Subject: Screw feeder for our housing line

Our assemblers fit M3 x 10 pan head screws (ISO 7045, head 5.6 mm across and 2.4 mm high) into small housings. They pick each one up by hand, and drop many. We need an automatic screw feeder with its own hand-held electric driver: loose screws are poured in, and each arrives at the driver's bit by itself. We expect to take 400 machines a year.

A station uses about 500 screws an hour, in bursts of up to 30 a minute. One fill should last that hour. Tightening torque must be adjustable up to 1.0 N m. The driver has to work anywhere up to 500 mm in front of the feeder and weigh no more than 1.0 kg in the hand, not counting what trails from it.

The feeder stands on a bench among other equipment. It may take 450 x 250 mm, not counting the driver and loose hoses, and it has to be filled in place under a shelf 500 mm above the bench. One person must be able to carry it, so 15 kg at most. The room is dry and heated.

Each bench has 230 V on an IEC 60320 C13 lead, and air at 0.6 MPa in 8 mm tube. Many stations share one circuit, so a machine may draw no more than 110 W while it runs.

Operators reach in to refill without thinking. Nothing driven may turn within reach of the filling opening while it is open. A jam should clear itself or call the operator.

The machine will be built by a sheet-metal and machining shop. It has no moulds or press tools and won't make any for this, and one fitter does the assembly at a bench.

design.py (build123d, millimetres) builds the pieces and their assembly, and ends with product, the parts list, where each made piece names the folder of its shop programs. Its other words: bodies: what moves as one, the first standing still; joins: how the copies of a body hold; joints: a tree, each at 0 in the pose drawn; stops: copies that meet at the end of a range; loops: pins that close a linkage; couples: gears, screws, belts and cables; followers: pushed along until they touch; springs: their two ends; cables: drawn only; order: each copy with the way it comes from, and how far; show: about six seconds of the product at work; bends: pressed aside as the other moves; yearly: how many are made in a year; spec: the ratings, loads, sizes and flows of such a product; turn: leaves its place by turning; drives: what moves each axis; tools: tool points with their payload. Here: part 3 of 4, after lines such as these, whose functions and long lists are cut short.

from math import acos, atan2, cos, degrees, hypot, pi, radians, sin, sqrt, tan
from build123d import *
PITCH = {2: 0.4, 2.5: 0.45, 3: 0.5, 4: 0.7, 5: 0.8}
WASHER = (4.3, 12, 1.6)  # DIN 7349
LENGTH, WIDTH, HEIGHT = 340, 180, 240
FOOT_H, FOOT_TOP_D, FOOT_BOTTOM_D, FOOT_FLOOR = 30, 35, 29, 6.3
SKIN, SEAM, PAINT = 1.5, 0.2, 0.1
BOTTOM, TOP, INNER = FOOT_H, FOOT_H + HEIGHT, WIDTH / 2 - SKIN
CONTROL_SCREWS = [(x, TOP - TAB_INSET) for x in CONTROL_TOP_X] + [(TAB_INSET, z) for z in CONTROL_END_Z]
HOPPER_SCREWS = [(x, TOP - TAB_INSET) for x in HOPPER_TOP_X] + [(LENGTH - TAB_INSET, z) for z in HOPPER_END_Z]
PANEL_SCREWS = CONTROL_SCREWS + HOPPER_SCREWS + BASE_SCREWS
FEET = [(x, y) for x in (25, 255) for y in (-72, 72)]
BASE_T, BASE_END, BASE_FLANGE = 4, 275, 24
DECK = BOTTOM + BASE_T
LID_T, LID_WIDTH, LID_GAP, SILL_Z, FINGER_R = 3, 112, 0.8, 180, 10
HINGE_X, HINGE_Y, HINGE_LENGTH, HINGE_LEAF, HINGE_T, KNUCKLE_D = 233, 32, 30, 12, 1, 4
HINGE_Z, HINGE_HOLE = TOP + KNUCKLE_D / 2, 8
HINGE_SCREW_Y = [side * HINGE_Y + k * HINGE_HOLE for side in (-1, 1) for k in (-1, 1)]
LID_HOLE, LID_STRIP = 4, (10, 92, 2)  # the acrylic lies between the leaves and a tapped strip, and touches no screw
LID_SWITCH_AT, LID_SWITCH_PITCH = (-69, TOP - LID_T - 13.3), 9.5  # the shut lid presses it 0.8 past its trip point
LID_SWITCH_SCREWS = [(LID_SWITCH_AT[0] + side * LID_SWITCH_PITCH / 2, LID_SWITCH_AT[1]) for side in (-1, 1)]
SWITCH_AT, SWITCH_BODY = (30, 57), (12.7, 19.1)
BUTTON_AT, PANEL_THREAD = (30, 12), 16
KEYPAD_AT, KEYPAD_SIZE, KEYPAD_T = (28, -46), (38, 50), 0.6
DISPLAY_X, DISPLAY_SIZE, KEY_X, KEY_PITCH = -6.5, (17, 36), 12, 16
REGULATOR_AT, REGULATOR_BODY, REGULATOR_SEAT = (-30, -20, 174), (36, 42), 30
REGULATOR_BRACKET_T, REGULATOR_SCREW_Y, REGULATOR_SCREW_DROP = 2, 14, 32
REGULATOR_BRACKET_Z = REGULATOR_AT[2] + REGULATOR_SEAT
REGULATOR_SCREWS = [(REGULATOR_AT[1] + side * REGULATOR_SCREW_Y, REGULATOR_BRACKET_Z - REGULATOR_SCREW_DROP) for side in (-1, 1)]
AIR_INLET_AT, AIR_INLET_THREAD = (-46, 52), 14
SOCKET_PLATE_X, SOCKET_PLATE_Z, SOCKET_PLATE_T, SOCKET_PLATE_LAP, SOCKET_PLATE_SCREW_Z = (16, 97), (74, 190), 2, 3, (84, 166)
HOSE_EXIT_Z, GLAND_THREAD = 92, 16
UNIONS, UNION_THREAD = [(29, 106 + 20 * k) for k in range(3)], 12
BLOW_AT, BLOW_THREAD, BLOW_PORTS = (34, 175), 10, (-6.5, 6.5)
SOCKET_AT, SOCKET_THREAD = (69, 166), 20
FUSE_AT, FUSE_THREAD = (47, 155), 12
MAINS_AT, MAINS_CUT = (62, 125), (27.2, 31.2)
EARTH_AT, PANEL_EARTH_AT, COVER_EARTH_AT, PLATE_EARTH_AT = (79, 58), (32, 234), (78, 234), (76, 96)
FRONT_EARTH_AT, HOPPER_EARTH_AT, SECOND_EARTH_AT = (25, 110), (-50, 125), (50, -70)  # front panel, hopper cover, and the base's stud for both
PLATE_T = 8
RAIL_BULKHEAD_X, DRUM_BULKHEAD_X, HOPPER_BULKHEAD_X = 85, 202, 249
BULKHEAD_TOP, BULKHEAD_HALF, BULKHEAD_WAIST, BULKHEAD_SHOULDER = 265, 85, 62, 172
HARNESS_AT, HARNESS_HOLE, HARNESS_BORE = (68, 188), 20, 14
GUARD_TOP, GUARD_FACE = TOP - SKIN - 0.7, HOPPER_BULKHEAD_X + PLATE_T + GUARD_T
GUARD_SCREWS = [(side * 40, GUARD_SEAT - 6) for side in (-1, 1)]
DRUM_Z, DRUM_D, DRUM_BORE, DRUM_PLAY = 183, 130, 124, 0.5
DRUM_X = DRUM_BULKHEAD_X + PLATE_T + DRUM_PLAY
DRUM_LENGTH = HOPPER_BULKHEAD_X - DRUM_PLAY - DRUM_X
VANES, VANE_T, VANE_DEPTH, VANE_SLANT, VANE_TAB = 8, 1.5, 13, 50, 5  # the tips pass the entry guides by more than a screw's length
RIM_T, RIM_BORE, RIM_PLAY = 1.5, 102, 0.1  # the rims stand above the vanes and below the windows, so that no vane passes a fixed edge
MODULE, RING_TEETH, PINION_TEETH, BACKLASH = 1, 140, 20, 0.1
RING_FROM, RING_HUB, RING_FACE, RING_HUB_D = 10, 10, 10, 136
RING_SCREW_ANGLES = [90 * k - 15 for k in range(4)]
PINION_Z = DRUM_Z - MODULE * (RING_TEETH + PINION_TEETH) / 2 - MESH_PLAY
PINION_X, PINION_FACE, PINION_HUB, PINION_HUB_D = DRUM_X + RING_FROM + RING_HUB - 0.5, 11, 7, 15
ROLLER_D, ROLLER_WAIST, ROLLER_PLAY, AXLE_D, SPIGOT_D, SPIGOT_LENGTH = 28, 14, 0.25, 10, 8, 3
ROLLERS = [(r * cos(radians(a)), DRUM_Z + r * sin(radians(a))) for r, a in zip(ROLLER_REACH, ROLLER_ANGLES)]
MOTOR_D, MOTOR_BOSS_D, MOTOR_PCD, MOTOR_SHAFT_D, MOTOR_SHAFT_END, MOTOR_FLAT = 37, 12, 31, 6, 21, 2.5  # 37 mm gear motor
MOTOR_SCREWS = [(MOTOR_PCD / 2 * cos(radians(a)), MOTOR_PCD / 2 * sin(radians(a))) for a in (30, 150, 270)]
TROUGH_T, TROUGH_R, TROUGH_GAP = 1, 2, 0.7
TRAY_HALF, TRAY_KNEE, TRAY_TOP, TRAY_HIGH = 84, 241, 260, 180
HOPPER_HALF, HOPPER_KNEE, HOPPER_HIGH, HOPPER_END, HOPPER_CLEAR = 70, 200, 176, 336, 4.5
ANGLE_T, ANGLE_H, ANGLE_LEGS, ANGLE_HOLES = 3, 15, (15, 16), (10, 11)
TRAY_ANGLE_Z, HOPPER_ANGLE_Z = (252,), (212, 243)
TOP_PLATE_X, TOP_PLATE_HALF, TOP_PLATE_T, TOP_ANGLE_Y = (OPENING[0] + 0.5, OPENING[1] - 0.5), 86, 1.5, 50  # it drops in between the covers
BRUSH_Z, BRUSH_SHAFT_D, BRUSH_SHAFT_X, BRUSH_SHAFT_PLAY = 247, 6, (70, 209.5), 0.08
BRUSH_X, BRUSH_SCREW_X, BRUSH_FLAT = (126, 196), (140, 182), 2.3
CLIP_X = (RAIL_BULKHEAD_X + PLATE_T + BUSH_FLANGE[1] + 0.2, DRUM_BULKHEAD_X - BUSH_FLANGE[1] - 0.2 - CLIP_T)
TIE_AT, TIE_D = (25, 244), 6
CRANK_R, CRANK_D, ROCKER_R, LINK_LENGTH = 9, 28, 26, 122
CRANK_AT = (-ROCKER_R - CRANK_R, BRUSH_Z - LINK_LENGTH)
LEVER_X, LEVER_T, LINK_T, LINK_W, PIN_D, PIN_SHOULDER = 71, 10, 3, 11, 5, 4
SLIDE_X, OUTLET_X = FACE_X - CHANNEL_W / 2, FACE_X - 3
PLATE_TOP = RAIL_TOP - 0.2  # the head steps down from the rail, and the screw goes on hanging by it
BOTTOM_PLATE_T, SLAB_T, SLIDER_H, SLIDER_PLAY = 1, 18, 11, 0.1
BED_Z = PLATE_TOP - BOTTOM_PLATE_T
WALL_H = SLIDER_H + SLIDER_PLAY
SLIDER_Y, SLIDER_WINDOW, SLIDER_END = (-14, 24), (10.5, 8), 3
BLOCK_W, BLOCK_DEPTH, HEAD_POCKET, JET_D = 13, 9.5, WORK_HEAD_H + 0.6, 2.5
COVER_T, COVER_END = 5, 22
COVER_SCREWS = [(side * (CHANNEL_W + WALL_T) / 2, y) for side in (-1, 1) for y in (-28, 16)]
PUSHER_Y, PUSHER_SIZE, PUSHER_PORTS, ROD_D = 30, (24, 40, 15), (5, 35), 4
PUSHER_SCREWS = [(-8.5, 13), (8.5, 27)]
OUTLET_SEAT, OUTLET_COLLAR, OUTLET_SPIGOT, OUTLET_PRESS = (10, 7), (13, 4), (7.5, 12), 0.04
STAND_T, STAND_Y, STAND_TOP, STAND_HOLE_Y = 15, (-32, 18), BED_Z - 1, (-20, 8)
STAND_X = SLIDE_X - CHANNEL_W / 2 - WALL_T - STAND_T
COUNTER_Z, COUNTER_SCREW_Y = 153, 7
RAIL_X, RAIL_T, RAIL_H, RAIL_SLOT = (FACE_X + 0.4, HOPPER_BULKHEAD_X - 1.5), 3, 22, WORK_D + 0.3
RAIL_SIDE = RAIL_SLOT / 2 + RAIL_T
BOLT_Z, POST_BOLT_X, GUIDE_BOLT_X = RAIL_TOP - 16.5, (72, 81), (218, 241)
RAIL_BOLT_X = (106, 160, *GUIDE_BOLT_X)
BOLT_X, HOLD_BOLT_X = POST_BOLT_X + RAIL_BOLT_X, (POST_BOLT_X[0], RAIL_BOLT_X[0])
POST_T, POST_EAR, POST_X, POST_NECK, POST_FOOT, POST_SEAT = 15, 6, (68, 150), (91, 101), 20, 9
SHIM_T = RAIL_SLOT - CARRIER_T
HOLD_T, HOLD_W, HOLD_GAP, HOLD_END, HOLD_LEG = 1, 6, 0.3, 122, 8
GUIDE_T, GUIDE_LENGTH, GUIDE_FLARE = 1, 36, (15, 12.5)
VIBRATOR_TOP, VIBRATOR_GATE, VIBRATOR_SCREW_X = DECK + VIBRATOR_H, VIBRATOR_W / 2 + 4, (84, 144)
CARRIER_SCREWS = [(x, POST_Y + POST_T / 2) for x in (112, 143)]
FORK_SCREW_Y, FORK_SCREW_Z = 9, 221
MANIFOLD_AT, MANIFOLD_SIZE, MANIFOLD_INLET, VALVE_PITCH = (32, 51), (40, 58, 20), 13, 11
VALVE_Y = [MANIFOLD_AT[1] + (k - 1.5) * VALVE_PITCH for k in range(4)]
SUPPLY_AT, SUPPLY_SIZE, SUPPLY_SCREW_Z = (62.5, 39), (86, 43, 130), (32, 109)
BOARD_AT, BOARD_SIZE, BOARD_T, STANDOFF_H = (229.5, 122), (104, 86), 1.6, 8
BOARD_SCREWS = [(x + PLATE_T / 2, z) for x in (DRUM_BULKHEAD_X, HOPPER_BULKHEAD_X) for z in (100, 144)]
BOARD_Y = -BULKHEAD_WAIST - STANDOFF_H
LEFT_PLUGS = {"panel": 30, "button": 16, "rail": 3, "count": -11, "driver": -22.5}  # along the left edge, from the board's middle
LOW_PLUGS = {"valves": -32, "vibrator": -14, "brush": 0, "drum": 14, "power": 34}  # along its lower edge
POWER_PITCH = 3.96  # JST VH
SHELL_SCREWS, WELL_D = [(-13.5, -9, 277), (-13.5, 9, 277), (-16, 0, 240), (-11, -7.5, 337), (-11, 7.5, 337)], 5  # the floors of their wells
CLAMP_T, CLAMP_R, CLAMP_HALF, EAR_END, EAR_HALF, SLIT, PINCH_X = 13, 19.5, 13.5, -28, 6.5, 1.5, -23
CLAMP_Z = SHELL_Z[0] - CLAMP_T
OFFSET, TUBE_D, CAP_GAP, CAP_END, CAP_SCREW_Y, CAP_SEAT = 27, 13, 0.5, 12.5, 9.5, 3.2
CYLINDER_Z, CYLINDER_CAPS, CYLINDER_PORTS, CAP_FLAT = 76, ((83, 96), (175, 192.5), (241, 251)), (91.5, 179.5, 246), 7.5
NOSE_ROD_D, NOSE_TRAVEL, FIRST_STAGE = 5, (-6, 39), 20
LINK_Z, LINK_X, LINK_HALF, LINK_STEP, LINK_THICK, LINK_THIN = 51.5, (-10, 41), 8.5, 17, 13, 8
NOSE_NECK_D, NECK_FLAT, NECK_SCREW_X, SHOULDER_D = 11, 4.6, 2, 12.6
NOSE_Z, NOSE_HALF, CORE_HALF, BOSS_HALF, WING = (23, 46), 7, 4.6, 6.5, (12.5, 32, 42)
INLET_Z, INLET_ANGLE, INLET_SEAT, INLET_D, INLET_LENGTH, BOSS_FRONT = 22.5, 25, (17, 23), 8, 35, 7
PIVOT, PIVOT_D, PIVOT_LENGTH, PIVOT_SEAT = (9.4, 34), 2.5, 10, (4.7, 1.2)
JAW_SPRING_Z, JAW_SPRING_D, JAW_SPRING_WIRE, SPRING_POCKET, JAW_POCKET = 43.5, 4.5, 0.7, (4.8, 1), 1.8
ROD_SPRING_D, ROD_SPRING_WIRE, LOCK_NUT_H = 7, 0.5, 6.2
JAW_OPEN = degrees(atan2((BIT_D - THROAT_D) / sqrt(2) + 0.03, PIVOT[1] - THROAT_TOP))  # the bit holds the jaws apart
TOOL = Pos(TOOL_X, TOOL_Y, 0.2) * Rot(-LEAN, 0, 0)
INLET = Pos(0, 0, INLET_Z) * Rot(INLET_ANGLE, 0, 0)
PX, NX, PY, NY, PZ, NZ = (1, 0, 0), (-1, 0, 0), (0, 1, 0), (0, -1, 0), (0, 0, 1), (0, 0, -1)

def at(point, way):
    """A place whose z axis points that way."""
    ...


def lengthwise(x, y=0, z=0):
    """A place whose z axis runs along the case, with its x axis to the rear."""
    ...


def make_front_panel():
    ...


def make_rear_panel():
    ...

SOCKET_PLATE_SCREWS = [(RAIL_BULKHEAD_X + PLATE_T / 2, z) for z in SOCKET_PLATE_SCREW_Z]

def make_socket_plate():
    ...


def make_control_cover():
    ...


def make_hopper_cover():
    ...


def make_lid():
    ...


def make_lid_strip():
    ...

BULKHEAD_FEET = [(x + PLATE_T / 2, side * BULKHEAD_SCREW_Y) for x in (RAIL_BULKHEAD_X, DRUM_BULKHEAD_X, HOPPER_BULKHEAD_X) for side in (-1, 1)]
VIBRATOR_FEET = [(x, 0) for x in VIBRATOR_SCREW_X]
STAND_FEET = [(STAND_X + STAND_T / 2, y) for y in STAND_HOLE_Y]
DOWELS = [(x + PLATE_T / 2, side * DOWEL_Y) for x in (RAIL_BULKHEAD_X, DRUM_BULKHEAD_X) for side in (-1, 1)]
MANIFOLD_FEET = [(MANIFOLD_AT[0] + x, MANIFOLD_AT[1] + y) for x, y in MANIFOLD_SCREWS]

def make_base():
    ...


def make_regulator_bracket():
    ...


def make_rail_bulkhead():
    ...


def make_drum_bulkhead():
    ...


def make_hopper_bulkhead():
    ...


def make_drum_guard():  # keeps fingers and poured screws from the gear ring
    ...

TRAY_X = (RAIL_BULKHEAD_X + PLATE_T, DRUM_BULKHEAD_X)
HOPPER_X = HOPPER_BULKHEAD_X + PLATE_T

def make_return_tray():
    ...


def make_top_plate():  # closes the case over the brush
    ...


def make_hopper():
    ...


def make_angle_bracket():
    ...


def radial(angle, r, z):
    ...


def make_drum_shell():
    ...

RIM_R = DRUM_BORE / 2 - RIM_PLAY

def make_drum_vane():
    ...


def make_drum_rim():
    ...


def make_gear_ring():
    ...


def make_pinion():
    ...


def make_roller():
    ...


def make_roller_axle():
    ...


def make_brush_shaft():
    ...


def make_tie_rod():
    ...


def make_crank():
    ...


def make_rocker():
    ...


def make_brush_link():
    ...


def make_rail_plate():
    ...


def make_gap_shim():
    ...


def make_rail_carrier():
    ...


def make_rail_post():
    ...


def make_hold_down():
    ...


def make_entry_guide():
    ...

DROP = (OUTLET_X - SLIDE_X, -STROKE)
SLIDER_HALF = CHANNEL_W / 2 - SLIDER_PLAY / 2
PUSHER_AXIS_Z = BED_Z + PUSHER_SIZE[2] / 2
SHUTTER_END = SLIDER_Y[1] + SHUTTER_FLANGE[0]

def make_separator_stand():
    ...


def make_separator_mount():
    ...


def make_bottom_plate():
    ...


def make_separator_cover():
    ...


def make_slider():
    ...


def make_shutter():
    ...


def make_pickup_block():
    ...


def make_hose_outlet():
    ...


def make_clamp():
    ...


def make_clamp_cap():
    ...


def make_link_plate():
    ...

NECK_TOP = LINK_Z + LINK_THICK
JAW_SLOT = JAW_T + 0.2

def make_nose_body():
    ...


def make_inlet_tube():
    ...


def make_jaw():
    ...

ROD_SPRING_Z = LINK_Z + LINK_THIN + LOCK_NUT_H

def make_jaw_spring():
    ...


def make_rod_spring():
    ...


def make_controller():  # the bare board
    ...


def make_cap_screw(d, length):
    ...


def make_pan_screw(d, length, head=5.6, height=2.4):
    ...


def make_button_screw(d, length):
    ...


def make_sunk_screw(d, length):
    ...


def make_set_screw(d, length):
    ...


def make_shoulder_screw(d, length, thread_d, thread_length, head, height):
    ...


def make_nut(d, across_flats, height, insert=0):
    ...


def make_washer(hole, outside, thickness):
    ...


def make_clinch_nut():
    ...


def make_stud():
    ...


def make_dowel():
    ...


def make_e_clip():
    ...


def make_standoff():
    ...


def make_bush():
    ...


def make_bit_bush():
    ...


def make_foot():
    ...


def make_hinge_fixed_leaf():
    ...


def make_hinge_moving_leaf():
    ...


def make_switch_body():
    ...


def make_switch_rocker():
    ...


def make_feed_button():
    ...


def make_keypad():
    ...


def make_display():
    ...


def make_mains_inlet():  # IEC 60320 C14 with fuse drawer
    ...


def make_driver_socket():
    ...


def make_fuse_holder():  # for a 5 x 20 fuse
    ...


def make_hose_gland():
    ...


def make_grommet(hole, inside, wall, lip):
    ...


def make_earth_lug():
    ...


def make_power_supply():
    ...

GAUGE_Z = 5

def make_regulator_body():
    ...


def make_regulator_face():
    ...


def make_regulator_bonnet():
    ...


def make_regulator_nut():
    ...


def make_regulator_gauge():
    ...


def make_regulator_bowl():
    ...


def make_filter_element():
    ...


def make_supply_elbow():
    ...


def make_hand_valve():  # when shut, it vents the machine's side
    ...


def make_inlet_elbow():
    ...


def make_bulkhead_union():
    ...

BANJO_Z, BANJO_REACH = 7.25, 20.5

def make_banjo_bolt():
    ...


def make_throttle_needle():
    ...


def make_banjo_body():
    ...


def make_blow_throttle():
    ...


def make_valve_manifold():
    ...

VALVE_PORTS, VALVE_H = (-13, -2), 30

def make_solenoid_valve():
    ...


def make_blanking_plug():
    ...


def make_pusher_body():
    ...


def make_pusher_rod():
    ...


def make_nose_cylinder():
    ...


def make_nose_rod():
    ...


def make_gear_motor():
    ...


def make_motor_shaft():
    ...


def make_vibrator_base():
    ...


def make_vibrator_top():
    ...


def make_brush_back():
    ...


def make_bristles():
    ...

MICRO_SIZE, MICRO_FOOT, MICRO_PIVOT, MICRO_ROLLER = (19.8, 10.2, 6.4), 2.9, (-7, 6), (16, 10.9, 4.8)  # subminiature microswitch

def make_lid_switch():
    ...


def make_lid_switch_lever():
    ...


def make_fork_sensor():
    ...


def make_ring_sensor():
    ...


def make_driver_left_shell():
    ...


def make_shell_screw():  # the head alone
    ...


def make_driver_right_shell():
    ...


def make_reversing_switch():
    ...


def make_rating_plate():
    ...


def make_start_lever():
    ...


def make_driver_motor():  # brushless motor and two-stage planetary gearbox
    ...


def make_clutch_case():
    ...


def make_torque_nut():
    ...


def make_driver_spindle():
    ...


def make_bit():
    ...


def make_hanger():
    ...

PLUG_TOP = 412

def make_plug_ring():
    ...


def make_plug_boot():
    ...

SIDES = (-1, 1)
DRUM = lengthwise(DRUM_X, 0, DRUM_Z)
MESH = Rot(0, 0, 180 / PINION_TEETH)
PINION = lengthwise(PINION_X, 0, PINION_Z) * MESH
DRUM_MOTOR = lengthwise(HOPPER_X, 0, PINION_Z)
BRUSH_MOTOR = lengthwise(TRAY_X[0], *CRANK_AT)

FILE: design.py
CRANK, ROCKER = lengthwise(LEVER_X, *CRANK_AT), lengthwise(LEVER_X, 0, BRUSH_Z)
LINK_PINS = [(LEVER_X - PIN_SHOULDER, -ROCKER_R, z) for z in (CRANK_AT[1], BRUSH_Z)]
VANE = Location(Plane((RIM_R, 0, DRUM_LENGTH / 2), x_dir=radial(180 - VANE_SLANT, 1, 0), z_dir=radial(270 - VANE_SLANT, 1, 0)))
MOUNT, SLIDER = Pos(SLIDE_X, 0, BED_Z), Pos(SLIDE_X, 0, PLATE_TOP)
PUSHER = Pos(SLIDE_X, PUSHER_Y, PUSHER_AXIS_Z)
COVER_TOP = PLATE_TOP + WALL_H + COVER_T
REGULATOR = Pos(REGULATOR_AT)
REGULATOR_PORT = REGULATOR_BODY[1] / 2 + 1.5
SUPPLY_ELBOW = REGULATOR * Location(Plane((0, -REGULATOR_PORT, 0), x_dir=(0.1, 0, -1), z_dir=NY))
INLET_ELBOW = Location(Plane((0, *AIR_INLET_AT), x_dir=PZ, z_dir=NX))
KEYPAD = Pos(*KEYPAD_AT, TOP)
LID_SWITCH = lengthwise(HOPPER_BULKHEAD_X - MICRO_SIZE[2], *LID_SWITCH_AT)
EARTHS = [(Pos(*EARTH_AT, DECK), BASE_T), (Location(Plane((PANEL_EARTH_AT[0], INNER, PANEL_EARTH_AT[1]), x_dir=NX, z_dir=NY)), SKIN),
          (Location(Plane((SKIN, *COVER_EARTH_AT), x_dir=NY, z_dir=PX)), SKIN),
          (Location(Plane((PLATE_EARTH_AT[0], BULKHEAD_HALF, PLATE_EARTH_AT[1]), x_dir=NX, z_dir=NY)), SOCKET_PLATE_T),
          (Location(Plane((FRONT_EARTH_AT[0], -INNER, FRONT_EARTH_AT[1]), x_dir=PX, z_dir=PY)), SKIN),
          (Location(Plane((LENGTH - SKIN, *HOPPER_EARTH_AT), x_dir=PY, z_dir=NX)), SKIN),
          (Pos(*SECOND_EARTH_AT, DECK) * Rot(0, 0, -90), BASE_T)]
BOARD = Location(Plane((BOARD_AT[0], BOARD_Y, BOARD_AT[1]), x_dir=PX, z_dir=NY))
JAW = Pos(PIVOT[0], 0, PIVOT[1]) * Rot(0, -JAW_OPEN, 0) * Pos(-PIVOT[0], 0, -PIVOT[1])
JAW_SIDES = [TOOL, TOOL * Rot(0, 0, 180)]
NOSE_PORTS = [TOOL * Location(Plane((OFFSET + CAP_FLAT, 0, z), x_dir=(0, -sin(radians(a)), cos(radians(a))), z_dir=PX)) for z, a in zip(CYLINDER_PORTS, (10, 45, 180))]
SEPARATOR_PORTS = [Location(Plane(p, x_dir=NX, z_dir=PZ)) for p in [(SLIDE_X, PUSHER_Y + y, BED_Z + PUSHER_SIZE[2]) for y in PUSHER_PORTS] + [(OUTLET_X, DROP[1], COVER_TOP)]]
ANGLES = [Location(Plane((x, side * half, z), x_dir=(way, 0, 0), z_dir=(0, 0, -way * side)))
          for x, way, half, heights in ((TRAY_X[0], 1, TRAY_HALF, TRAY_ANGLE_Z), (TRAY_X[1], -1, TRAY_HALF, TRAY_ANGLE_Z), (HOPPER_X, 1, HOPPER_HALF, HOPPER_ANGLE_Z))
          for z in heights for side in SIDES]
TOP_ANGLES = [Location(Plane((x, side * TOP_ANGLE_Y, BULKHEAD_TOP), x_dir=(way, 0, 0), z_dir=(0, way, 0))) for x, way in zip(TRAY_X, (1, -1)) for side in SIDES]


def on_plate(x, z):
    return Location(Plane((x, BULKHEAD_HALF + SOCKET_PLATE_T, z), x_dir=NX, z_dir=PY))


def behind_plate(x, z):
    return at((x, BULKHEAD_HALF, z), NY)


if __name__ == "__main__":
    cap = {size: make_cap_screw(*size) for size in ((2, 10), (3, 10), (3, 12), (3, 16), (3, 20), (3, 25), (4, 12), (4, 16), (4, 25))}
    pan = {length: make_pan_screw(3, length) for length in (4, 6, 8)}
    washer, dowel, rim, pan_m4 = make_washer(*WASHER), make_dowel(), make_drum_rim(), make_pan_screw(4, 10, 8, 3.1)
    panel_screw, sunk_m3, sunk_m4 = make_pan_screw(4, 6, 7, 2.6), make_sunk_screw(3, 12), make_sunk_screw(4, 12)
    nut_m4, lock_nut = make_nut(4, 7, 3.2), {3: make_nut(3, 5.5, 2.4, 1.6), 4: make_nut(4, 7, 3.2, 1.8), 5: make_nut(5, 8, 4.7, LOCK_NUT_H - 4.7)}
    clinch, foot, angle, vane, roller, axle = make_clinch_nut(), make_foot(), make_angle_bracket(), make_drum_vane(), make_roller(), make_roller_axle()
    fixed_leaf, moving_leaf, valve, union = make_hinge_fixed_leaf(), make_hinge_moving_leaf(), make_solenoid_valve(), make_bulkhead_union()
    motor, motor_shaft, bush, clip, standoff = make_gear_motor(), make_motor_shaft(), make_bush(), make_e_clip(), make_standoff()
    rail, guide, jaw, jaw_spring, face = make_rail_plate(), make_entry_guide(), make_jaw(), make_jaw_spring(), make_regulator_face()
    needle, banjo, ring_screw, union_nut = make_throttle_needle(), make_banjo_body(), make_button_screw(3, 6), make_nut(UNION_THREAD, 14, 3)
    stud, lug = make_stud(), make_earth_lug()
    link_pin, jaw_pin = make_shoulder_screw(PIN_D, PIN_SHOULDER, 4, 6, 8, 3), make_shoulder_screw(PIVOT_D, PIVOT_LENGTH, 2, 3, 4.5, 2)
    assembly = Compound(children=[
        Location() * make_base(),  # Base-1
        Pos(0, -INNER, 0) * make_front_panel(),  # Front panel-1
        Pos(0, WIDTH / 2, 0) * make_rear_panel(),  # Rear panel-1
        Location() * make_control_cover(),  # Control cover-1
        Location() * make_hopper_cover(),  # Hopper cover-1
        *[at((x, side * WIDTH / 2, z), (0, side, 0)) * panel_screw for side in SIDES for x, z in PANEL_SCREWS],  # Panel screw
        *[at((x, side * (INNER - SKIN), z), (0, -side, 0)) * clinch for screws in (CONTROL_SCREWS, HOPPER_SCREWS) for side in SIDES for x, z in screws],  # Clinch nut
        *[at((SKIN, y, z), PX) * clinch for y, z in REGULATOR_SCREWS],  # Clinch nut
        *[Pos(x, y, BOTTOM) * foot for x, y in FEET],  # Foot
        *[at((x, y, BOTTOM - FOOT_FLOOR), NZ) * pan_m4 for x, y in FEET],  # Foot screw
        Location() * make_lid(),  # Lid-1
        *[Pos(HINGE_X, side * HINGE_Y, HINGE_Z) * fixed_leaf for side in SIDES],  # Hinge fixed leaf
        *[Pos(HINGE_X, side * HINGE_Y, HINGE_Z) * moving_leaf for side in SIDES],  # Hinge moving leaf
        *[Pos(HINGE_X - HINGE_HOLE, y, TOP + HINGE_T) * pan[8] for y in HINGE_SCREW_Y],  # Hinge screw
        *[Pos(HINGE_X + HINGE_HOLE, y, TOP + HINGE_T) * pan[6] for y in HINGE_SCREW_Y],  # Lid screw
        Pos(HINGE_X + HINGE_HOLE, 0, TOP - LID_T - LID_STRIP[2]) * make_lid_strip(),  # Lid strip-1
        *[at((HINGE_X - HINGE_HOLE, y, TOP - SKIN), NZ) * lock_nut[3] for y in HINGE_SCREW_Y],  # Hinge nut
        LID_SWITCH * make_lid_switch(),  # Lid switch-1
        LID_SWITCH * make_lid_switch_lever(),  # Lid switch lever-1
        *[at((HOPPER_BULKHEAD_X - MICRO_SIZE[2], y, z), NX) * cap[2, 10] for y, z in LID_SWITCH_SCREWS],  # Switch screw
        Pos(*SWITCH_AT, TOP) * make_switch_body(),  # Power switch-1
        Pos(*SWITCH_AT, TOP) * make_switch_rocker(),  # Switch rocker-1
        Pos(*BUTTON_AT, TOP) * make_feed_button(),  # Feed button-1
        at((*BUTTON_AT, TOP - SKIN), NZ) * make_nut(PANEL_THREAD, 19, 2.5),  # Panel nut-1
        KEYPAD * make_keypad(),  # Keypad-1
        KEYPAD * make_display(),  # Display-1
        Pos(0, REGULATOR_AT[1], REGULATOR_BRACKET_Z) * make_regulator_bracket(),  # Regulator bracket-1
        *[at((-REGULATOR_BRACKET_T, y, z), NX) * panel_screw for y, z in REGULATOR_SCREWS],  # Panel screw
        REGULATOR * make_regulator_body(),  # Regulator body-1
        *[REGULATOR * Rot(0, 0, a) * Pos(REGULATOR_BODY[0] / 2, 0, 0) * face for a in (0, 180)],  # Regulator face
        REGULATOR * make_regulator_bonnet(),  # Regulator bonnet-1
        REGULATOR * Location(Plane((-REGULATOR_BODY[0] / 2 - 4, 0, GAUGE_Z), x_dir=PY, z_dir=NX)) * make_regulator_gauge(),  # Pressure gauge-1
        REGULATOR * make_regulator_bowl(),  # Filter bowl-1
        REGULATOR * make_filter_element(),  # Filter element-1
        REGULATOR * Pos(0, 0, REGULATOR_SEAT + REGULATOR_BRACKET_T) * make_regulator_nut(),  # Regulator nut-1
        SUPPLY_ELBOW * make_supply_elbow(),  # Supply elbow-1
        REGULATOR * Location(Plane((0, REGULATOR_PORT, 0), x_dir=PZ, z_dir=PY)) * make_hand_valve(),  # Hand valve-1
        INLET_ELBOW * make_inlet_elbow(),  # Inlet elbow-1
        at((SKIN, *AIR_INLET_AT), PX) * make_nut(AIR_INLET_THREAD, 17, 3),  # Inlet elbow nut-1
        Pos(0, BULKHEAD_HALF + SOCKET_PLATE_T, 0) * make_socket_plate(),  # Socket plate-1
        *[on_plate(x, z) * pan_m4 for x, z in SOCKET_PLATE_SCREWS],  # Plate screw
        *[on_plate(x, z) * union for x, z in UNIONS],  # Bulkhead union
        *[behind_plate(x, z) * union_nut for x, z in UNIONS],  # Union nut
        on_plate(*BLOW_AT) * Pos(0, 0, -SOCKET_PLATE_T) * make_blow_throttle(),  # Blow throttle-1
        on_plate(*BLOW_AT) * make_nut(BLOW_THREAD, 13, 3),  # Throttle nut-1
        on_plate(*SOCKET_AT) * make_driver_socket(),  # Driver socket-1
        behind_plate(*SOCKET_AT) * make_nut(SOCKET_THREAD, 23, 3),  # Socket nut-1
        on_plate(*FUSE_AT) * make_fuse_holder(),  # Fuse holder-1
        behind_plate(*FUSE_AT) * union_nut,  # Fuse nut-1
        on_plate(*MAINS_AT) * make_mains_inlet(),  # Mains inlet-1
        on_plate(OUTLET_X, HOSE_EXIT_Z) * make_hose_gland(),  # Hose gland-1
        behind_plate(OUTLET_X, HOSE_EXIT_Z) * make_nut(GLAND_THREAD, 20, 4),  # Gland nut-1
        lengthwise(TRAY_X[0], *HARNESS_AT) * make_grommet(HARNESS_HOLE, HARNESS_BORE, PLATE_T, 1),  # Harness grommet-1
        *[place * Pos(0, 0, -t) * stud for place, t in EARTHS],  # Earth stud
        *[place * lug for place, _ in EARTHS],  # Earth lug
        *[place * Pos(0, 0, 0.8) * lock_nut[4] for place, _ in EARTHS],  # Earth nut
        Pos(TRAY_X[0], *SUPPLY_AT) * make_power_supply(),  # Power supply-1
        *[at((RAIL_BULKHEAD_X, SUPPLY_AT[0], SUPPLY_AT[1] + z), NX) * cap[3, 12] for z in SUPPLY_SCREW_Z],  # Supply screw
        Pos(*MANIFOLD_AT, DECK) * make_valve_manifold(),  # Valve manifold-1
        *[Pos(MANIFOLD_AT[0], y, DECK + MANIFOLD_SIZE[2]) * valve for y in VALVE_Y],  # Solenoid valve
        *[Pos(MANIFOLD_AT[0] + VALVE_PORTS[1], y, DECK + MANIFOLD_SIZE[2] + VALVE_H) * make_blanking_plug() for y in VALVE_Y[1::2]],  # Blanking plug
        *[Pos(x, y, DECK + 6) * cap[3, 10] for x, y in MANIFOLD_FEET],  # Manifold screw
        BOARD * make_controller(),  # Controller-1
        *[at((x, -BULKHEAD_WAIST, z), NY) * standoff for x, z in BOARD_SCREWS],  # Standoff
        *[at((x, BOARD_Y - BOARD_T, z), NY) * pan[6] for x, z in BOARD_SCREWS],  # Board screw
        lengthwise(RAIL_BULKHEAD_X) * make_rail_bulkhead(),  # Rail bulkhead-1
        lengthwise(DRUM_BULKHEAD_X) * make_drum_bulkhead(),  # Drum bulkhead-1
        lengthwise(HOPPER_BULKHEAD_X) * make_hopper_bulkhead(),  # Hopper bulkhead-1
        *[at((x, y, BOTTOM), NZ) * cap[4, 12] for x, y in BULKHEAD_FEET + VIBRATOR_FEET],  # Base screw
        *[Pos(x, y, BOTTOM) * dowel for x, y in DOWELS],  # Dowel
        Location() * make_drum_guard(),  # Drum guard-1
        *[at((GUARD_FACE, y, z), PX) * pan[6] for y, z in GUARD_SCREWS],  # Guard screw

        Location() * make_return_tray(),  # Return tray-1
        Location() * make_hopper(),  # Hopper-1
        *[place * angle for place in ANGLES + TOP_ANGLES],  # Angle bracket
        *[place * at((ANGLE_T, ANGLE_HOLES[1], 0), PX) * pan[8] for place in ANGLES + TOP_ANGLES],  # Bracket screw
        *[place * at((ANGLE_HOLES[0], -TROUGH_T, 0), NY) * pan[4] for place in ANGLES],  # Wall screw
        Pos(0, 0, BULKHEAD_TOP) * make_top_plate(),  # Top plate-1
        *[place * at((ANGLE_HOLES[0], -TOP_PLATE_T, 0), NY) * pan[6] for place in TOP_ANGLES],  # Top screw
        DRUM * make_drum_shell(),  # Drum shell-1
        *[DRUM * Pos(0, 0, z) * rim for z in (0, DRUM_LENGTH - RIM_T)],  # Drum rim
        *[DRUM * Rot(0, 0, 360 / VANES * k) * VANE * vane for k in range(VANES)],  # Drum vane
        DRUM * Pos(0, 0, RING_FROM) * make_gear_ring(),  # Gear ring-1
        *[DRUM * at(radial(a, RING_HUB_D / 2, RING_FROM + RING_HUB / 2), radial(a, 1, 0)) * ring_screw for a in RING_SCREW_ANGLES],  # Ring screw
        *[lengthwise(DRUM_X - DRUM_PLAY + ROLLER_PLAY, y, z) * roller for y, z in ROLLERS],  # Roller
        *[lengthwise(DRUM_X + DRUM_LENGTH / 2, y, z) * axle for y, z in ROLLERS],  # Roller axle
        *[at((x, y, z), way) * sunk_m4 for x, way in ((DRUM_BULKHEAD_X, NX), (HOPPER_X, PX)) for y, z in ROLLERS],  # Axle screw
        DRUM_MOTOR * motor,  # Drum motor-1
        DRUM_MOTOR * MESH * motor_shaft,  # Drum motor shaft-1
        PINION * make_pinion(),  # Pinion-1
        PINION * at((MOTOR_FLAT + 4, 0, PINION_FACE + PINION_HUB / 2), PX) * make_set_screw(3, 4),  # Pinion set screw-1
        BRUSH_MOTOR * motor,  # Brush motor-1
        BRUSH_MOTOR * Rot(0, 0, 180) * motor_shaft,  # Brush motor shaft-1
        *[place * at((y, z, -PLATE_T), NZ) * sunk_m3 for place in (DRUM_MOTOR, BRUSH_MOTOR) for y, z in MOTOR_SCREWS],  # Motor screw
        CRANK * make_crank(),  # Crank-1
        ROCKER * make_rocker(),  # Rocker-1
        CRANK * at((-MOTOR_FLAT - 6, 0, LEVER_T / 2), NX) * make_set_screw(4, 6),  # Lever set screw-1
        ROCKER * at((0, BRUSH_FLAT + 6, LEVER_T / 2), PY) * make_set_screw(4, 6),  # Lever set screw-2
        lengthwise(LEVER_X - (PIN_SHOULDER + LINK_T) / 2, -ROCKER_R, BRUSH_Z - LINK_LENGTH / 2) * make_brush_link(),  # Brush link-1
        *[at(point, NX) * link_pin for point in LINK_PINS],  # Link pin
        lengthwise(BRUSH_SHAFT_X[0], 0, BRUSH_Z) * make_brush_shaft(),  # Brush shaft-1
        *[at((x, 0, BRUSH_Z), way) * bush for x, way in zip(TRAY_X, (PX, NX))],  # Bush
        *[lengthwise(x, 0, BRUSH_Z) * Rot(0, 0, -90) * clip for x in CLIP_X],  # Shaft clip
        Pos(0, 0, BRUSH_Z) * make_brush_back(),  # Brush back-1
        Pos(0, 0, BRUSH_Z) * make_bristles(),  # Bristles-1
        *[Pos(x, 0, BRUSH_Z + BRUSH_FLAT) * cap[3, 16] for x in BRUSH_SCREW_X],  # Brush screw
        *[at((x, 0, BRUSH_Z - BRUSH_FLAT), NZ) * make_nut(3, 5.5, 1.5) for x in BRUSH_SCREW_X],  # Brush nut
        lengthwise(TRAY_X[0], *TIE_AT) * make_tie_rod(),  # Tie rod-1
        *[at((x, *TIE_AT), way) * make_sunk_screw(3, 16) for x, way in ((RAIL_BULKHEAD_X, NX), (DRUM_BULKHEAD_X + PLATE_T, PX))],  # Tie screw
        Pos(0, 0, DECK) * make_vibrator_base(),  # Vibrator base-1
        Pos(0, 0, DECK) * make_vibrator_top(),  # Vibrator top-1
        Location() * make_rail_post(),  # Rail post-1
        *[Pos(x, y, VIBRATOR_TOP + POST_SEAT) * cap[4, 16] for x, y in CARRIER_SCREWS],  # Carrier screw
        Pos(0, -RAIL_SLOT / 2, 0) * make_rail_carrier(),  # Rail carrier-1
        Pos(0, RAIL_SLOT / 2 - SHIM_T, 0) * make_gap_shim(),  # Gap shim-1
        *[Pos(0, y, 0) * rail for y in (-RAIL_SIDE, RAIL_SLOT / 2)],  # Rail plate
        *[Pos(sum(GUIDE_BOLT_X) / 2, 0, 0) * Rot(0, 0, a) * Pos(0, RAIL_SIDE, 0) * guide for a in (180, 0)],  # Entry guide
        Location() * make_hold_down(),  # Hold down-1
        *[at((x, -RAIL_SIDE - GUIDE_T * (x in GUIDE_BOLT_X), BOLT_Z), NY) * cap[3, 16] for x in RAIL_BOLT_X],  # Rail bolt
        *[at((x, RAIL_SIDE + GUIDE_T * (x in GUIDE_BOLT_X) + HOLD_T * (x in HOLD_BOLT_X), BOLT_Z), PY) * lock_nut[3] for x in RAIL_BOLT_X],  # Rail nut
        *[at((x, RAIL_SIDE + HOLD_T * (x in HOLD_BOLT_X), BOLT_Z), PY) * cap[3, 16] for x in POST_BOLT_X],  # Post screw
        lengthwise(RAIL_BULKHEAD_X) * make_fork_sensor(),  # Rail sensor-1
        *[at((RAIL_BULKHEAD_X - 7, side * FORK_SCREW_Y, FORK_SCREW_Z), NX) * cap[3, 12] for side in SIDES],  # Sensor screw
        Pos(STAND_X, 0, 0) * make_separator_stand(),  # Separator stand-1
        *[at((x, y, BOTTOM), NZ) * washer for x, y in STAND_FEET],  # Stand washer
        *[at((x, y, BOTTOM - WASHER[2]), NZ) * cap[4, 16] for x, y in STAND_FEET],  # Stand screw
        MOUNT * make_separator_mount(),  # Separator mount-1
        *[at((STAND_X, y, BED_Z - SLAB_T / 2), NX) * washer for y in STAND_HOLE_Y],  # Stand washer
        *[at((STAND_X - WASHER[2], y, BED_Z - SLAB_T / 2), NX) * cap[4, 25] for y in STAND_HOLE_Y],  # Mount screw
        MOUNT * make_bottom_plate(),  # Bottom plate-1
        SLIDER * make_slider(),  # Slider-1
        MOUNT * make_shutter(),  # Shutter-1
        SLIDER * Pos(0, 0.1, 0) * make_pickup_block(),  # Pickup block-1
        SLIDER * at((SLIDER_HALF - BLOCK_DEPTH / 2, 0.1 - BLOCK_W / 2 - 6, SLIDER_H / 2), NY) * make_set_screw(3, 6),  # Block set screw-1
        PUSHER * make_pusher_body(),  # Separator cylinder-1
        PUSHER * make_pusher_rod(),  # Separator rod-1
        *[at((SLIDE_X, y, PUSHER_AXIS_Z), way) * nut_m4 for y, way in ((SHUTTER_END, PY), (SLIDER_Y[1] - SLIDER_END, NY))],  # Slider nut
        *[PUSHER * Pos(x, y, PUSHER_SIZE[2] / 2) * cap[3, 20] for x, y in PUSHER_SCREWS],  # Cylinder screw
        SLIDER * make_separator_cover(),  # Separator cover-1
        *[SLIDER * Pos(x, y, WALL_H + COVER_T) * cap[3, 25] for x, y in COVER_SCREWS],  # Cover screw
        MOUNT * Pos(*DROP, -SLAB_T) * make_hose_outlet(),  # Hose outlet-1
        Pos(OUTLET_X, DROP[1], COUNTER_Z) * make_ring_sensor(),  # Count sensor-1
        *[at((STAND_X, DROP[1] + side * COUNTER_SCREW_Y, COUNTER_Z), NX) * cap[3, 20] for side in SIDES],  # Counter screw
        *[place * needle for place in SEPARATOR_PORTS[:2] + NOSE_PORTS[:2]],  # Throttle needle
        *[place * banjo for place in SEPARATOR_PORTS[:2] + NOSE_PORTS[:2]],  # Throttle body
        *[place * make_banjo_bolt() for place in (NOSE_PORTS[2], SEPARATOR_PORTS[2])],  # Elbow bolt
        *[place * banjo for place in (NOSE_PORTS[2], SEPARATOR_PORTS[2])],  # Elbow body
        TOOL * make_driver_left_shell(),  # Driver left shell-1
        TOOL * make_driver_right_shell(),  # Driver right shell-1
        TOOL * make_driver_motor(),  # Driver motor-1
        TOOL * make_clutch_case(),  # Clutch case-1
        TOOL * make_torque_nut(),  # Torque nut-1
        TOOL * make_driver_spindle(),  # Driver spindle-1
        TOOL * make_start_lever(),  # Start lever-1
        TOOL * make_reversing_switch(),  # Reversing switch-1
        TOOL * make_rating_plate(),  # Rating plate-1
        *[TOOL * at(point, NX) * make_shell_screw() for point in SHELL_SCREWS],  # Shell screw
        TOOL * make_hanger(),  # Hanger-1
        TOOL * make_plug_ring(),  # Plug ring-1
        TOOL * make_plug_boot(),  # Plug boot-1
        TOOL * make_bit(),  # Bit-1
        TOOL * Pos(0, 0, CLAMP_Z) * make_clamp(),  # Clamp-1
        TOOL * at((PINCH_X, EAR_HALF, CLAMP_Z + CLAMP_T / 2), PY) * cap[4, 12],  # Pinch screw-1
        TOOL * Pos(OFFSET, 0, CLAMP_Z) * make_clamp_cap(),  # Clamp cap-1
        *[TOOL * at((OFFSET + CAP_END - CAP_SEAT, side * CAP_SCREW_Y, CLAMP_Z + CLAMP_T / 2), PX) * cap[3, 16] for side in SIDES],  # Cap screw
        TOOL * Pos(OFFSET, 0, 0) * make_nose_cylinder(),  # Nose cylinder-1
        TOOL * Pos(OFFSET, 0, 0) * make_nose_rod(),  # Nose rod-1
        TOOL * Pos(OFFSET, 0, ROD_SPRING_Z) * make_rod_spring(),  # Rod spring-1
        *[TOOL * at((OFFSET, 0, z), way) * lock_nut[NOSE_ROD_D] for z, way in ((LINK_Z + LINK_THIN, PZ), (LINK_Z, NZ))],  # Rod nut
        TOOL * Pos(0, 0, LINK_Z) * make_link_plate(),  # Link plate-1
        TOOL * make_nose_body(),  # Nose body-1
        TOOL * Pos(0, 0, NECK_TOP) * make_bit_bush(),  # Bit bush-1
        TOOL * at((NECK_SCREW_X, -NECK_FLAT - 4, LINK_Z + LINK_THICK / 2), NY) * make_set_screw(3, 4),  # Neck set screw-1
        TOOL * INLET * Pos(0, 0, INLET_SEAT[0]) * make_inlet_tube(),  # Inlet tube-1
        TOOL * INLET * at((0, -INLET_D / 2 - 3 + 0.015, sum(INLET_SEAT) / 2), NY) * make_set_screw(3, 3),  # Inlet set screw-1
        *[side * JAW * jaw for side in JAW_SIDES],  # Jaw
        *[side * at((CORE_HALF - SPRING_POCKET[1], 0, JAW_SPRING_Z), PX) * jaw_spring for side in JAW_SIDES],  # Jaw spring
        *[TOOL * at((side * PIVOT[0], JAW_SLOT / 2 - PIVOT_LENGTH, PIVOT[1]), NY) * jaw_pin for side in SIDES[::-1]],  # Jaw pin
    ])

# ---------------------------------------------------------------- hoses and wires


def spot(place, *point):
    return [round(v, 3) for v in (place * Pos(*point)).position]


def heading(place, *way):
    return [round(v, 5) for v in (place * Pos(*way)).position - place.position]


def laid(d, finish, *points):
    """A line that runs straight from point to point inside the case, with bends of over three diameters."""
    points = [Vector(p) for p in points]
    ways = [(b - a).normalized() for a, b in zip(points, points[1:])]
    through = [(points[0], ways[0])]
    for corner, a, b in zip(points[1:], ways, ways[1:]):
        reach = 3.3 * d * tan(radians(a.get_angle(b) / 2))
        through += [(corner - a * reach, a), (corner + b * reach, b)]
    return {"d": d, "finish": finish, "through": [["frame", list(p), list(w)] for p, w in through + [(points[-1], ways[-1])]]}


def hanging(d, finish, *stations):
    """A line that sweeps freely through (body, point) or (body, point, direction)."""
    p = [Vector(s[1]) for s in stations]
    sweeps = lambda k: ((p[min(k + 1, len(p) - 1)] - p[k]).normalized() if k + 1 < len(p) else Vector()) + ((p[k] - p[k - 1]).normalized() if k else Vector())
    return {"d": d, "finish": finish, "through": [[s[0], list(p[k]), list((Vector(s[2]) if len(s) > 2 else sweeps(k)).normalized())] for k, s in enumerate(stations)]}


def free(points, shift=(0, 0, 0)):
    return [("frame", Vector(p) + Vector(shift)) for p in points]


def by_tool(points, shift=(0, 0, 0)):
    return [("tool", spot(TOOL, *(Vector(p) + Vector(shift)))) for p in points]


def tube_end(place, back=0):
    return spot(place, BANJO_REACH + back, 0, BANJO_Z)


def valve_port(valve, port, up=0):
    return (MANIFOLD_AT[0] + VALVE_PORTS[port], VALVE_Y[valve], DECK + MANIFOLD_SIZE[2] + VALVE_H + up)


def left_plug(name, out=0):
    return (BOARD_AT[0] - BOARD_SIZE[0] / 2 + 2 - out, BOARD_Y - BOARD_T - 3, BOARD_AT[1] + LEFT_PLUGS[name])


def low_plug(name, z=BOARD_AT[1] - BOARD_SIZE[1] / 2 + 6):
    return (BOARD_AT[0] + LOW_PLUGS[name], BOARD_Y - BOARD_T - 3, z)


def to_power_pin(number, z):
    """Along below the board and up into its power plug: pin 1 is 24 V, pin 2 is 0 V."""
    aside = Vector((number - 1.5) * POWER_PITCH, 0, 0)
    return [aside + low_plug("power", z), aside + low_plug("power")]


def terminal(k, up=0):
    return (TRAY_X[0] + 17 + 9.5 * k, SUPPLY_AT[0] + 6, SUPPLY_AT[1] + SUPPLY_SIZE[2] - 1 + up)


def harness(k, x):
    """One of five places in the rail bulkhead's hole; the lowest lead to the nearest terminals."""
    turn = radians((0, 290, 220, 150, 80)[k])
    return (x, HARNESS_AT[0] + 5 * cos(turn), HARNESS_AT[1] + 5 * sin(turn))


def to_terminal(k):
    return [harness(k, RAIL_BULKHEAD_X - 12), harness(k, TRAY_X[0] + 3), (*terminal(k)[:2], harness(k, 0)[2]), terminal(k)]


def from_lid_switch(side):
    """Its two leads lie side by side, down in front of the rollers and round the bulkhead."""
    x, y = HOPPER_BULKHEAD_X - MICRO_SIZE[2] / 2 + 1.2 * side, LID_SWITCH_AT[0] - MICRO_SIZE[0] / 2 + 1.5
    return [(x, y, LID_SWITCH_AT[1] - MICRO_FOOT), (x, y, 240), (x, -82, 215), (x, -82, 181 + 1.2 * side)]


def mains_pin(x, z, back=0):
    return spot(on_plate(*MAINS_AT), x, z, -24 - back)


def inside(place, depth, x=0, z=0):
    """A point so deep in the case behind a part of the socket plate."""
    return spot(on_plate(*place), x, z, -depth)


def on_lug(k, out=0):
    return spot(EARTHS[k][0], 0, 13 + out, 2.5)


CLEAR_TUBE, BLUE_TUBE, BLACK = "clear", "#1565d8 plastic", "black rubber"
LOOP = [(95, 215, 52), (165, 300, 16), (255, 335, 16), (305, 290, 62), (262, 208, 172)]  # slack behind the case
WRAP = [(193, 152, 248), (172, 126, 268), (149, 98, 286), (120, 58, 304), (98, 28, 318), (74, -8, 329), (60, -40, 327), (59, -72, 311)]
WRAP_ON_TOOL = [(-58, -10, 318), (-46, -19, 289), (-26, -26, 263)]
HOSE_ARCH = [(195, 168, 245), (174, 143, 264), (150, 113, 283), (120, 70, 309), (104, 35, 326), (86, -5, 340), (74, -45, 339), (71, -78, 325)]
HOSE_ON_TOOL = [(-52, -24, 336), (-45, -33, 300), (-35, -39, 258), (-25, -43, 205), (-16, -46, 159)]
TUBE_TAILS = [[(-5, -28, 240), (11, -30, 222), (28, -29, 196), (39, -24, 168), (43, -11, 134)],
              [(-12, -29, 253), (3, -33, 239), (24, -31, 223), (39, -27, 207)],
              [(-21, -24, 243), (-7, -23, 220), (12, -22, 203), (30, -15, 201), (41, -3, 212)]]
STRANDS = [(-1.5, -1.5, -1.5), (1.5, -1.5, 1.5), (0, 2.5, 0)]

# Supply rails
#   mains, 230 V, on insulated receptacles: inlet with a slow 2 A fuse - rocker switch in the live core - power supply
#   earth: to the power supply, and to studs of its own on base, socket plate, both panels and both covers
#   24 V, 10.5 A, from the power supply, red with a black return: controller (J1, up to 1.2 A), and on 1.5 mm2 through a slow 5 A fuse the driver socket (2.9 A running, 7.8 A as the clutch trips)
#   5 V, 0.1 A, from the controller's converter: microcontroller, trimmers, display panel, sensors
# Loads and inputs, each with its plug on the controller
#   lid switch, on J2 too: in the 24 V line to bridge U3 and to the brush motor's plug J3, so that opening the lid stops both motors
#   drum motor 0.17 A: bridge U3, J2 (J2 and J3 are each of a series of their own, so that their leads fit no other socket), limited to 0.5 A;  over 0.25 A it backs off a quarter turn, and stops and beeps at the third try
#   brush motor 0.17 A: Q1, J3;  vibrator coil 0.3 A: Q2, J4;  four valves, 25 mA each: Q3 to Q6, J5
#   on three-way plugs of one pin-out: rail sensor J6, count sensor J7, driver's run signal J8, feed button J9;  display panel J10
# The driver's run signal switches the nose's second stage, so the bit is turning when it pushes the screw through the jaws.
# The rocker switch cuts all electric drives; the valves then fall back, and the cylinders stay under air until the hand valve is shut.
# A black cable holds all the cores of its load or sensor.
cables = [
    # the feed hose is 10 x 6.5, and its ends are stretched over the barbs of outlet and inlet tube, simplified; the gland takes the pull of the tool
    hanging(10, "#a8d8ea clear", ("frame", (OUTLET_X, DROP[1], BED_Z - SLAB_T - OUTLET_COLLAR[1]), NZ), ("frame", (OUTLET_X, DROP[1], COUNTER_Z - 8), NZ),
            ("frame", (OUTLET_X, DROP[1] + 53, HOSE_EXIT_Z), PY), ("frame", inside((OUTLET_X, HOSE_EXIT_Z), -28), PY), *free(LOOP, (6, 9, -10)), *free(HOSE_ARCH), *by_tool(HOSE_ON_TOOL),
            ("nose", spot(TOOL, -7, -40, 105)), ("nose", spot(TOOL * INLET, 0, 0, INLET_SEAT[0] + INLET_LENGTH + 2), heading(TOOL * INLET, *NZ)),
            ("nose", spot(TOOL * INLET, 0, 0, INLET_SEAT[0] + INLET_LENGTH - OUTLET_SPIGOT[1]), heading(TOOL * INLET, *NZ))),
    *[hanging(4, finish, ("frame", inside(place, -11), PY), *free(LOOP + WRAP, strand), *by_tool(WRAP_ON_TOOL, strand), *by_tool(tail), ("tool", tube_end(port), heading(port, *NX)))
      for finish, place, strand, tail, port in zip((BLUE_TUBE, CLEAR_TUBE, CLEAR_TUBE), UNIONS, STRANDS, TUBE_TAILS, NOSE_PORTS)],
    hanging(10, "black plastic", *free(LOOP + WRAP), *by_tool(WRAP_ON_TOOL + [(-8, -28, 244)])),  # spiral wrap
    hanging(6.5, BLACK, ("frame", inside(SOCKET_AT, -7), PY), *free(LOOP, (4, -9, 4)), *free([(193, 139, 256), (170, 100, 285), (153, 50, 319), (141, 5, 349)]),
            ("tool", spot(TOOL, 8, 19, 424)), ("tool", spot(TOOL, 0, 0, PLUG_TOP - 8), heading(TOOL, *NZ))),
    hanging(8, "#a8d8ea clear", ("frame", spot(SUPPLY_ELBOW, 27, 0, 18), heading(SUPPLY_ELBOW, *PX)), *free([(-27, -58, 108), (-23, -50, 79)]), ("frame", spot(INLET_ELBOW, 7.8, 0, 10.8), heading(INLET_ELBOW, -1, 0, -1))),
    laid(6, BLUE_TUBE, (2, *AIR_INLET_AT), *((MANIFOLD_AT[0] + MANIFOLD_INLET, y, z) for y, z in (AIR_INLET_AT, (-18, AIR_INLET_AT[1]), (3, DECK + 10), (10, DECK + 10)))),
    laid(4, CLEAR_TUBE, valve_port(3, 0), valve_port(3, 0, 14), (17, 62, 130), (17, 48, 155), inside(BLOW_AT, 39, BLOW_PORTS[1]), inside(BLOW_AT, 22, BLOW_PORTS[1])),
    laid(4, CLEAR_TUBE, inside(BLOW_AT, 22, BLOW_PORTS[0]), inside(BLOW_AT, 55, BLOW_PORTS[0]), (9, 20, 178), (9, DROP[1], 195), tube_end(SEPARATOR_PORTS[2], 25), tube_end(SEPARATOR_PORTS[2])),
    laid(4, CLEAR_TUBE, valve_port(2, 1), inside(UNIONS[0], 30.5), inside(UNIONS[0], 16)),
    *[laid(4, CLEAR_TUBE, valve_port(v, 0), valve_port(v, 0, 12), (x, VALVE_Y[v], z), inside((x, z), 16)) for v, (x, z) in zip((2, 1), UNIONS[1:])],
    laid(4, CLEAR_TUBE, valve_port(0, 1), valve_port(0, 1, 40), (9, 42, 180), (9, 65, 200), tube_end(SEPARATOR_PORTS[1], 21), tube_end(SEPARATOR_PORTS[1])),
    laid(4, CLEAR_TUBE, valve_port(0, 0), valve_port(0, 0, 20), (12, 32, 130), tube_end(SEPARATOR_PORTS[0], 16.5), tube_end(SEPARATOR_PORTS[0])),
    # the leads to control cover, rear panel and front panel lie in loops, so that these are plugged and taken off beside the machine
    laid(2.5, "brown plastic", mains_pin(7, 2), mains_pin(7, 2, 14), (71, 20, 160), (71, 20, 238), (71, 50, 238), (SWITCH_AT[0], SWITCH_AT[1] - 3.5, 238), (SWITCH_AT[0], SWITCH_AT[1] - 3.5, TOP - 17)),
    laid(2.5, "brown plastic", (SWITCH_AT[0], SWITCH_AT[1] + 3.5, TOP - 17), (SWITCH_AT[0], SWITCH_AT[1] + 3.5, 242), (75, 53, 242), (75, 25, 242), (75, 25, 214), (73, 76, 214), *to_terminal(0)),
    laid(2.5, "blue plastic", mains_pin(-7, 2), mains_pin(-7, 2, 12), (77, 56, 150), (74, 60, 172), *to_terminal(1)),
    laid(2.5, "green plastic", mains_pin(0, 6), mains_pin(0, 6, 20), (77, 43, 108), (77, 78, 76), (EARTH_AT[0], 79.5, DECK + 3), on_lug(0)),
    laid(2.5, "green plastic", on_lug(0), on_lug(0, 9), on_lug(3, 22), on_lug(3)),
    laid(2.5, "green plastic", on_lug(0), on_lug(0, 10), (82, 76, 80), (80, 60, 105), (80, 48, 150), (73, 52, 172), *to_terminal(2)),
    laid(2.5, "green plastic", on_lug(1), on_lug(1, 16), (80, 82, 205), (80, 26, 205), (78, 26, 150), mains_pin(0, 6, 24), mains_pin(0, 6)),
    laid(2.5, "green plastic", on_lug(2), on_lug(2, 16), (5, 60, 120), (12, 80, 120), (12, 80, 200), on_lug(1, 16), on_lug(1)),
    laid(2.5, "green plastic", on_lug(6), on_lug(6, 13), (76, -66, 90), (30, -60, 90), on_lug(4, 14), on_lug(4)),
    laid(2.5, "green plastic", on_lug(6), (264, SECOND_EARTH_AT[1], DECK + 2.5), (290, -50, 62), on_lug(5, 15), on_lug(5)),
    laid(3.5, "red plastic", inside(FUSE_AT, 29, -3), inside(FUSE_AT, 44, -3), (72, 41, 182), *to_terminal(3)),
    laid(3.5, "red plastic", inside(FUSE_AT, 29, 3), inside(FUSE_AT, 58, 3), inside(SOCKET_AT, 58, 3), inside(SOCKET_AT, 13, 3)),
    laid(3.5, BLACK, inside(SOCKET_AT, 13, -3), inside(SOCKET_AT, 54, -3), (70, 33, 193), *to_terminal(4)),
    laid(3, "red plastic", terminal(6), terminal(6, 12), (190, 68, 181), (190, 45, 135), (190, 20, 60), (196, -74.6, 55), *to_power_pin(1, 55)),
    laid(3, "black plastic", terminal(5), terminal(5, 16), (194, 68, 185), (194, 45, 135), (194, 20, 56), (196, -74.6, 51), *to_power_pin(2, 51)),
    laid(2, "red plastic", *from_lid_switch(-1), (287, -76, 178), (287, -74.6, 60), low_plug("drum", 60), low_plug("drum")),
    laid(2, "red plastic", *from_lid_switch(1), (291, -76, 181), (291, -74.6, 57.5), low_plug("drum", 57.5), low_plug("drum")),
    laid(3, BLACK, (HOPPER_X + 60, -12, PINION_Z), (HOPPER_X + 73, -12, PINION_Z), (HOPPER_X + 62, -60, 97), (272, -74.6, 64), low_plug("drum", 64), low_plug("drum")),
    laid(3, BLACK, (TRAY_X[0] + 60, CRANK_AT[0] - 12, CRANK_AT[1]), (TRAY_X[0] + 73, CRANK_AT[0] - 12, CRANK_AT[1]), (166, -52, 90), (172, -74.6, 62), low_plug("brush", 62), low_plug("brush")),
    laid(3, BLACK, (127, -17, DECK + 37), (127, -50, DECK + 37), (150, -74.6, 66), low_plug("vibrator", 66), low_plug("vibrator")),
    *[laid(2, BLACK, (MANIFOLD_AT[0] + 42, y, 63), (81, y, 63), (81, y - 9, 84 + 2 * k), (56, 10, 84 + 2 * k), (50, -74.6, 69), low_plug("valves", 69), low_plug("valves")) for k, y in enumerate(VALVE_Y)],
    laid(2.5, BLACK, (81.5, -13, 210), (81.5, -55, 210), (78, -74.6, 180), left_plug("rail", 101), left_plug("rail")),
    laid(2.5, BLACK, (44, DROP[1] - 10.5, COUNTER_Z), (44, -74.6, COUNTER_Z), left_plug("count", 110), left_plug("count")),
    laid(2.5, BLACK, inside(SOCKET_AT, 13, 0, -4), inside(SOCKET_AT, 40, 0, -4), (42, 25, 128), (42, -74.6, 115), left_plug("driver", 110), left_plug("driver")),
    laid(2.5, BLACK, (*BUTTON_AT, TOP - 22), (*BUTTON_AT, 238), (24, -30, 238), (22, -60, 215), (40, -74.6, 175), left_plug("button", 115), left_plug("button")),
    laid(3, BLACK, (KEYPAD_AT[0] + DISPLAY_X, KEYPAD_AT[1], TOP - 10.4), (KEYPAD_AT[0] + DISPLAY_X, KEYPAD_AT[1], 235), (45, -74.6, 190), left_plug("panel", 112), left_plug("panel")),
]

# ---------------------------------------------------------------- product


def made(name, material, finish, **more):
    return {name: {"folder": name.lower().replace(" ", "_"), "material": material, "finish": finish, **more}}


def bought(what, **parts):
    """The parts of one bought unit: name = (finish, material, grams, threads)."""
    return {name.replace("_", " "): {"bought": what, "finish": finish, "material": material, "grams": grams, **({"threads": threads} if threads else {})} for name, (finish, material, grams, *threads) in parts.items()}


def standard(what, *names):
    return {name: {"bought": what} for name in names}


def thread(male, d, start, way, length, pitch=None):
    return {"male": male, "d": d, "pitch": pitch or PITCH[d], "from": list(start), "to": list(Vector(start) + Vector(way) * length)}


def copies(name, first, last=None):
    return [f"{name}-{k}" for k in (range(first, last + 1) if last else range(1, first + 1))]


def one(*names):
    return [f"{name}-1" for name in names]


def put(names, way=None, travel=25):
    return {"put": [names] if isinstance(names, str) else list(names), **({"from": list(way), "travel": travel} if way else {})}


def group(name, *steps):
    return {"group": name, "steps": list(steps)}


def axis(name, kind, on, moves, point, way, **more):
    return {"name": name, "type": kind, "on": on, "moves": moves, "at": list(point), "axis": list(way), **more}


WHITE, STEEL, STAINLESS, ALUMINIUM, PLASTIC = "white paint", "steel DC01", "stainless steel 304", "aluminium 6061-T6", "ABS"
MALE, FEMALE, ORIGIN, LOCKED, PATCHED = True, False, (0, 0, 0), ", with thread lock", ", with nylon patch"
UP, DOWN, RIGHT, LEFT, BACK, FRONT = (heading(TOOL, *w) for w in (PZ, NZ, PX, NX, PY, NY))
MOTOR_THREADS = [thread(FEMALE, 3, (x, side * y, 0), PZ, 5) for side in SIDES for x, y in MOTOR_SCREWS]
BANJO_THREAD = thread(MALE, 5, ORIGIN, NZ, 3.5)
QUARTER_INCH = thread(MALE, 13.2, ORIGIN, NZ, 8, 1.337)
DRIVER = one("Driver left shell", "Driver right shell", "Driver motor", "Clutch case", "Torque nut", "Reversing switch", "Rating plate", "Hanger", "Plug ring", "Plug boot") + copies("Shell screw", len(SHELL_SCREWS))
REGULATOR_PARTS = one("Regulator body", "Regulator bonnet", "Pressure gauge", "Filter bowl", "Filter element") + copies("Regulator face", 2)
DRUM_RATIO = RING_TEETH / PINION_TEETH
THROTTLES = [[f"Throttle needle-{k}", f"Throttle body-{k}"] for k in range(1, 5)]
ELBOWS = [[f"Elbow bolt-{k}", f"Elbow body-{k}"] for k in (1, 2)]

product = {
    "name": "Automatic screw feeder with hand-held driver",
    "yearly": 400,
    "pieces": {
        **made("Base", "mild steel S235", "zinc steel"),
        **made("Front panel", STEEL, WHITE), **made("Rear panel", STEEL, WHITE), **made("Control cover", STEEL, WHITE), **made("Hopper cover", STEEL, WHITE),
        **made("Lid", "acrylic", "#0b3a5c plastic"), **made("Lid strip", STAINLESS, "stainless steel"),
        **made("Regulator bracket", STEEL, "black paint"), **made("Socket plate", STEEL, "zinc steel"),
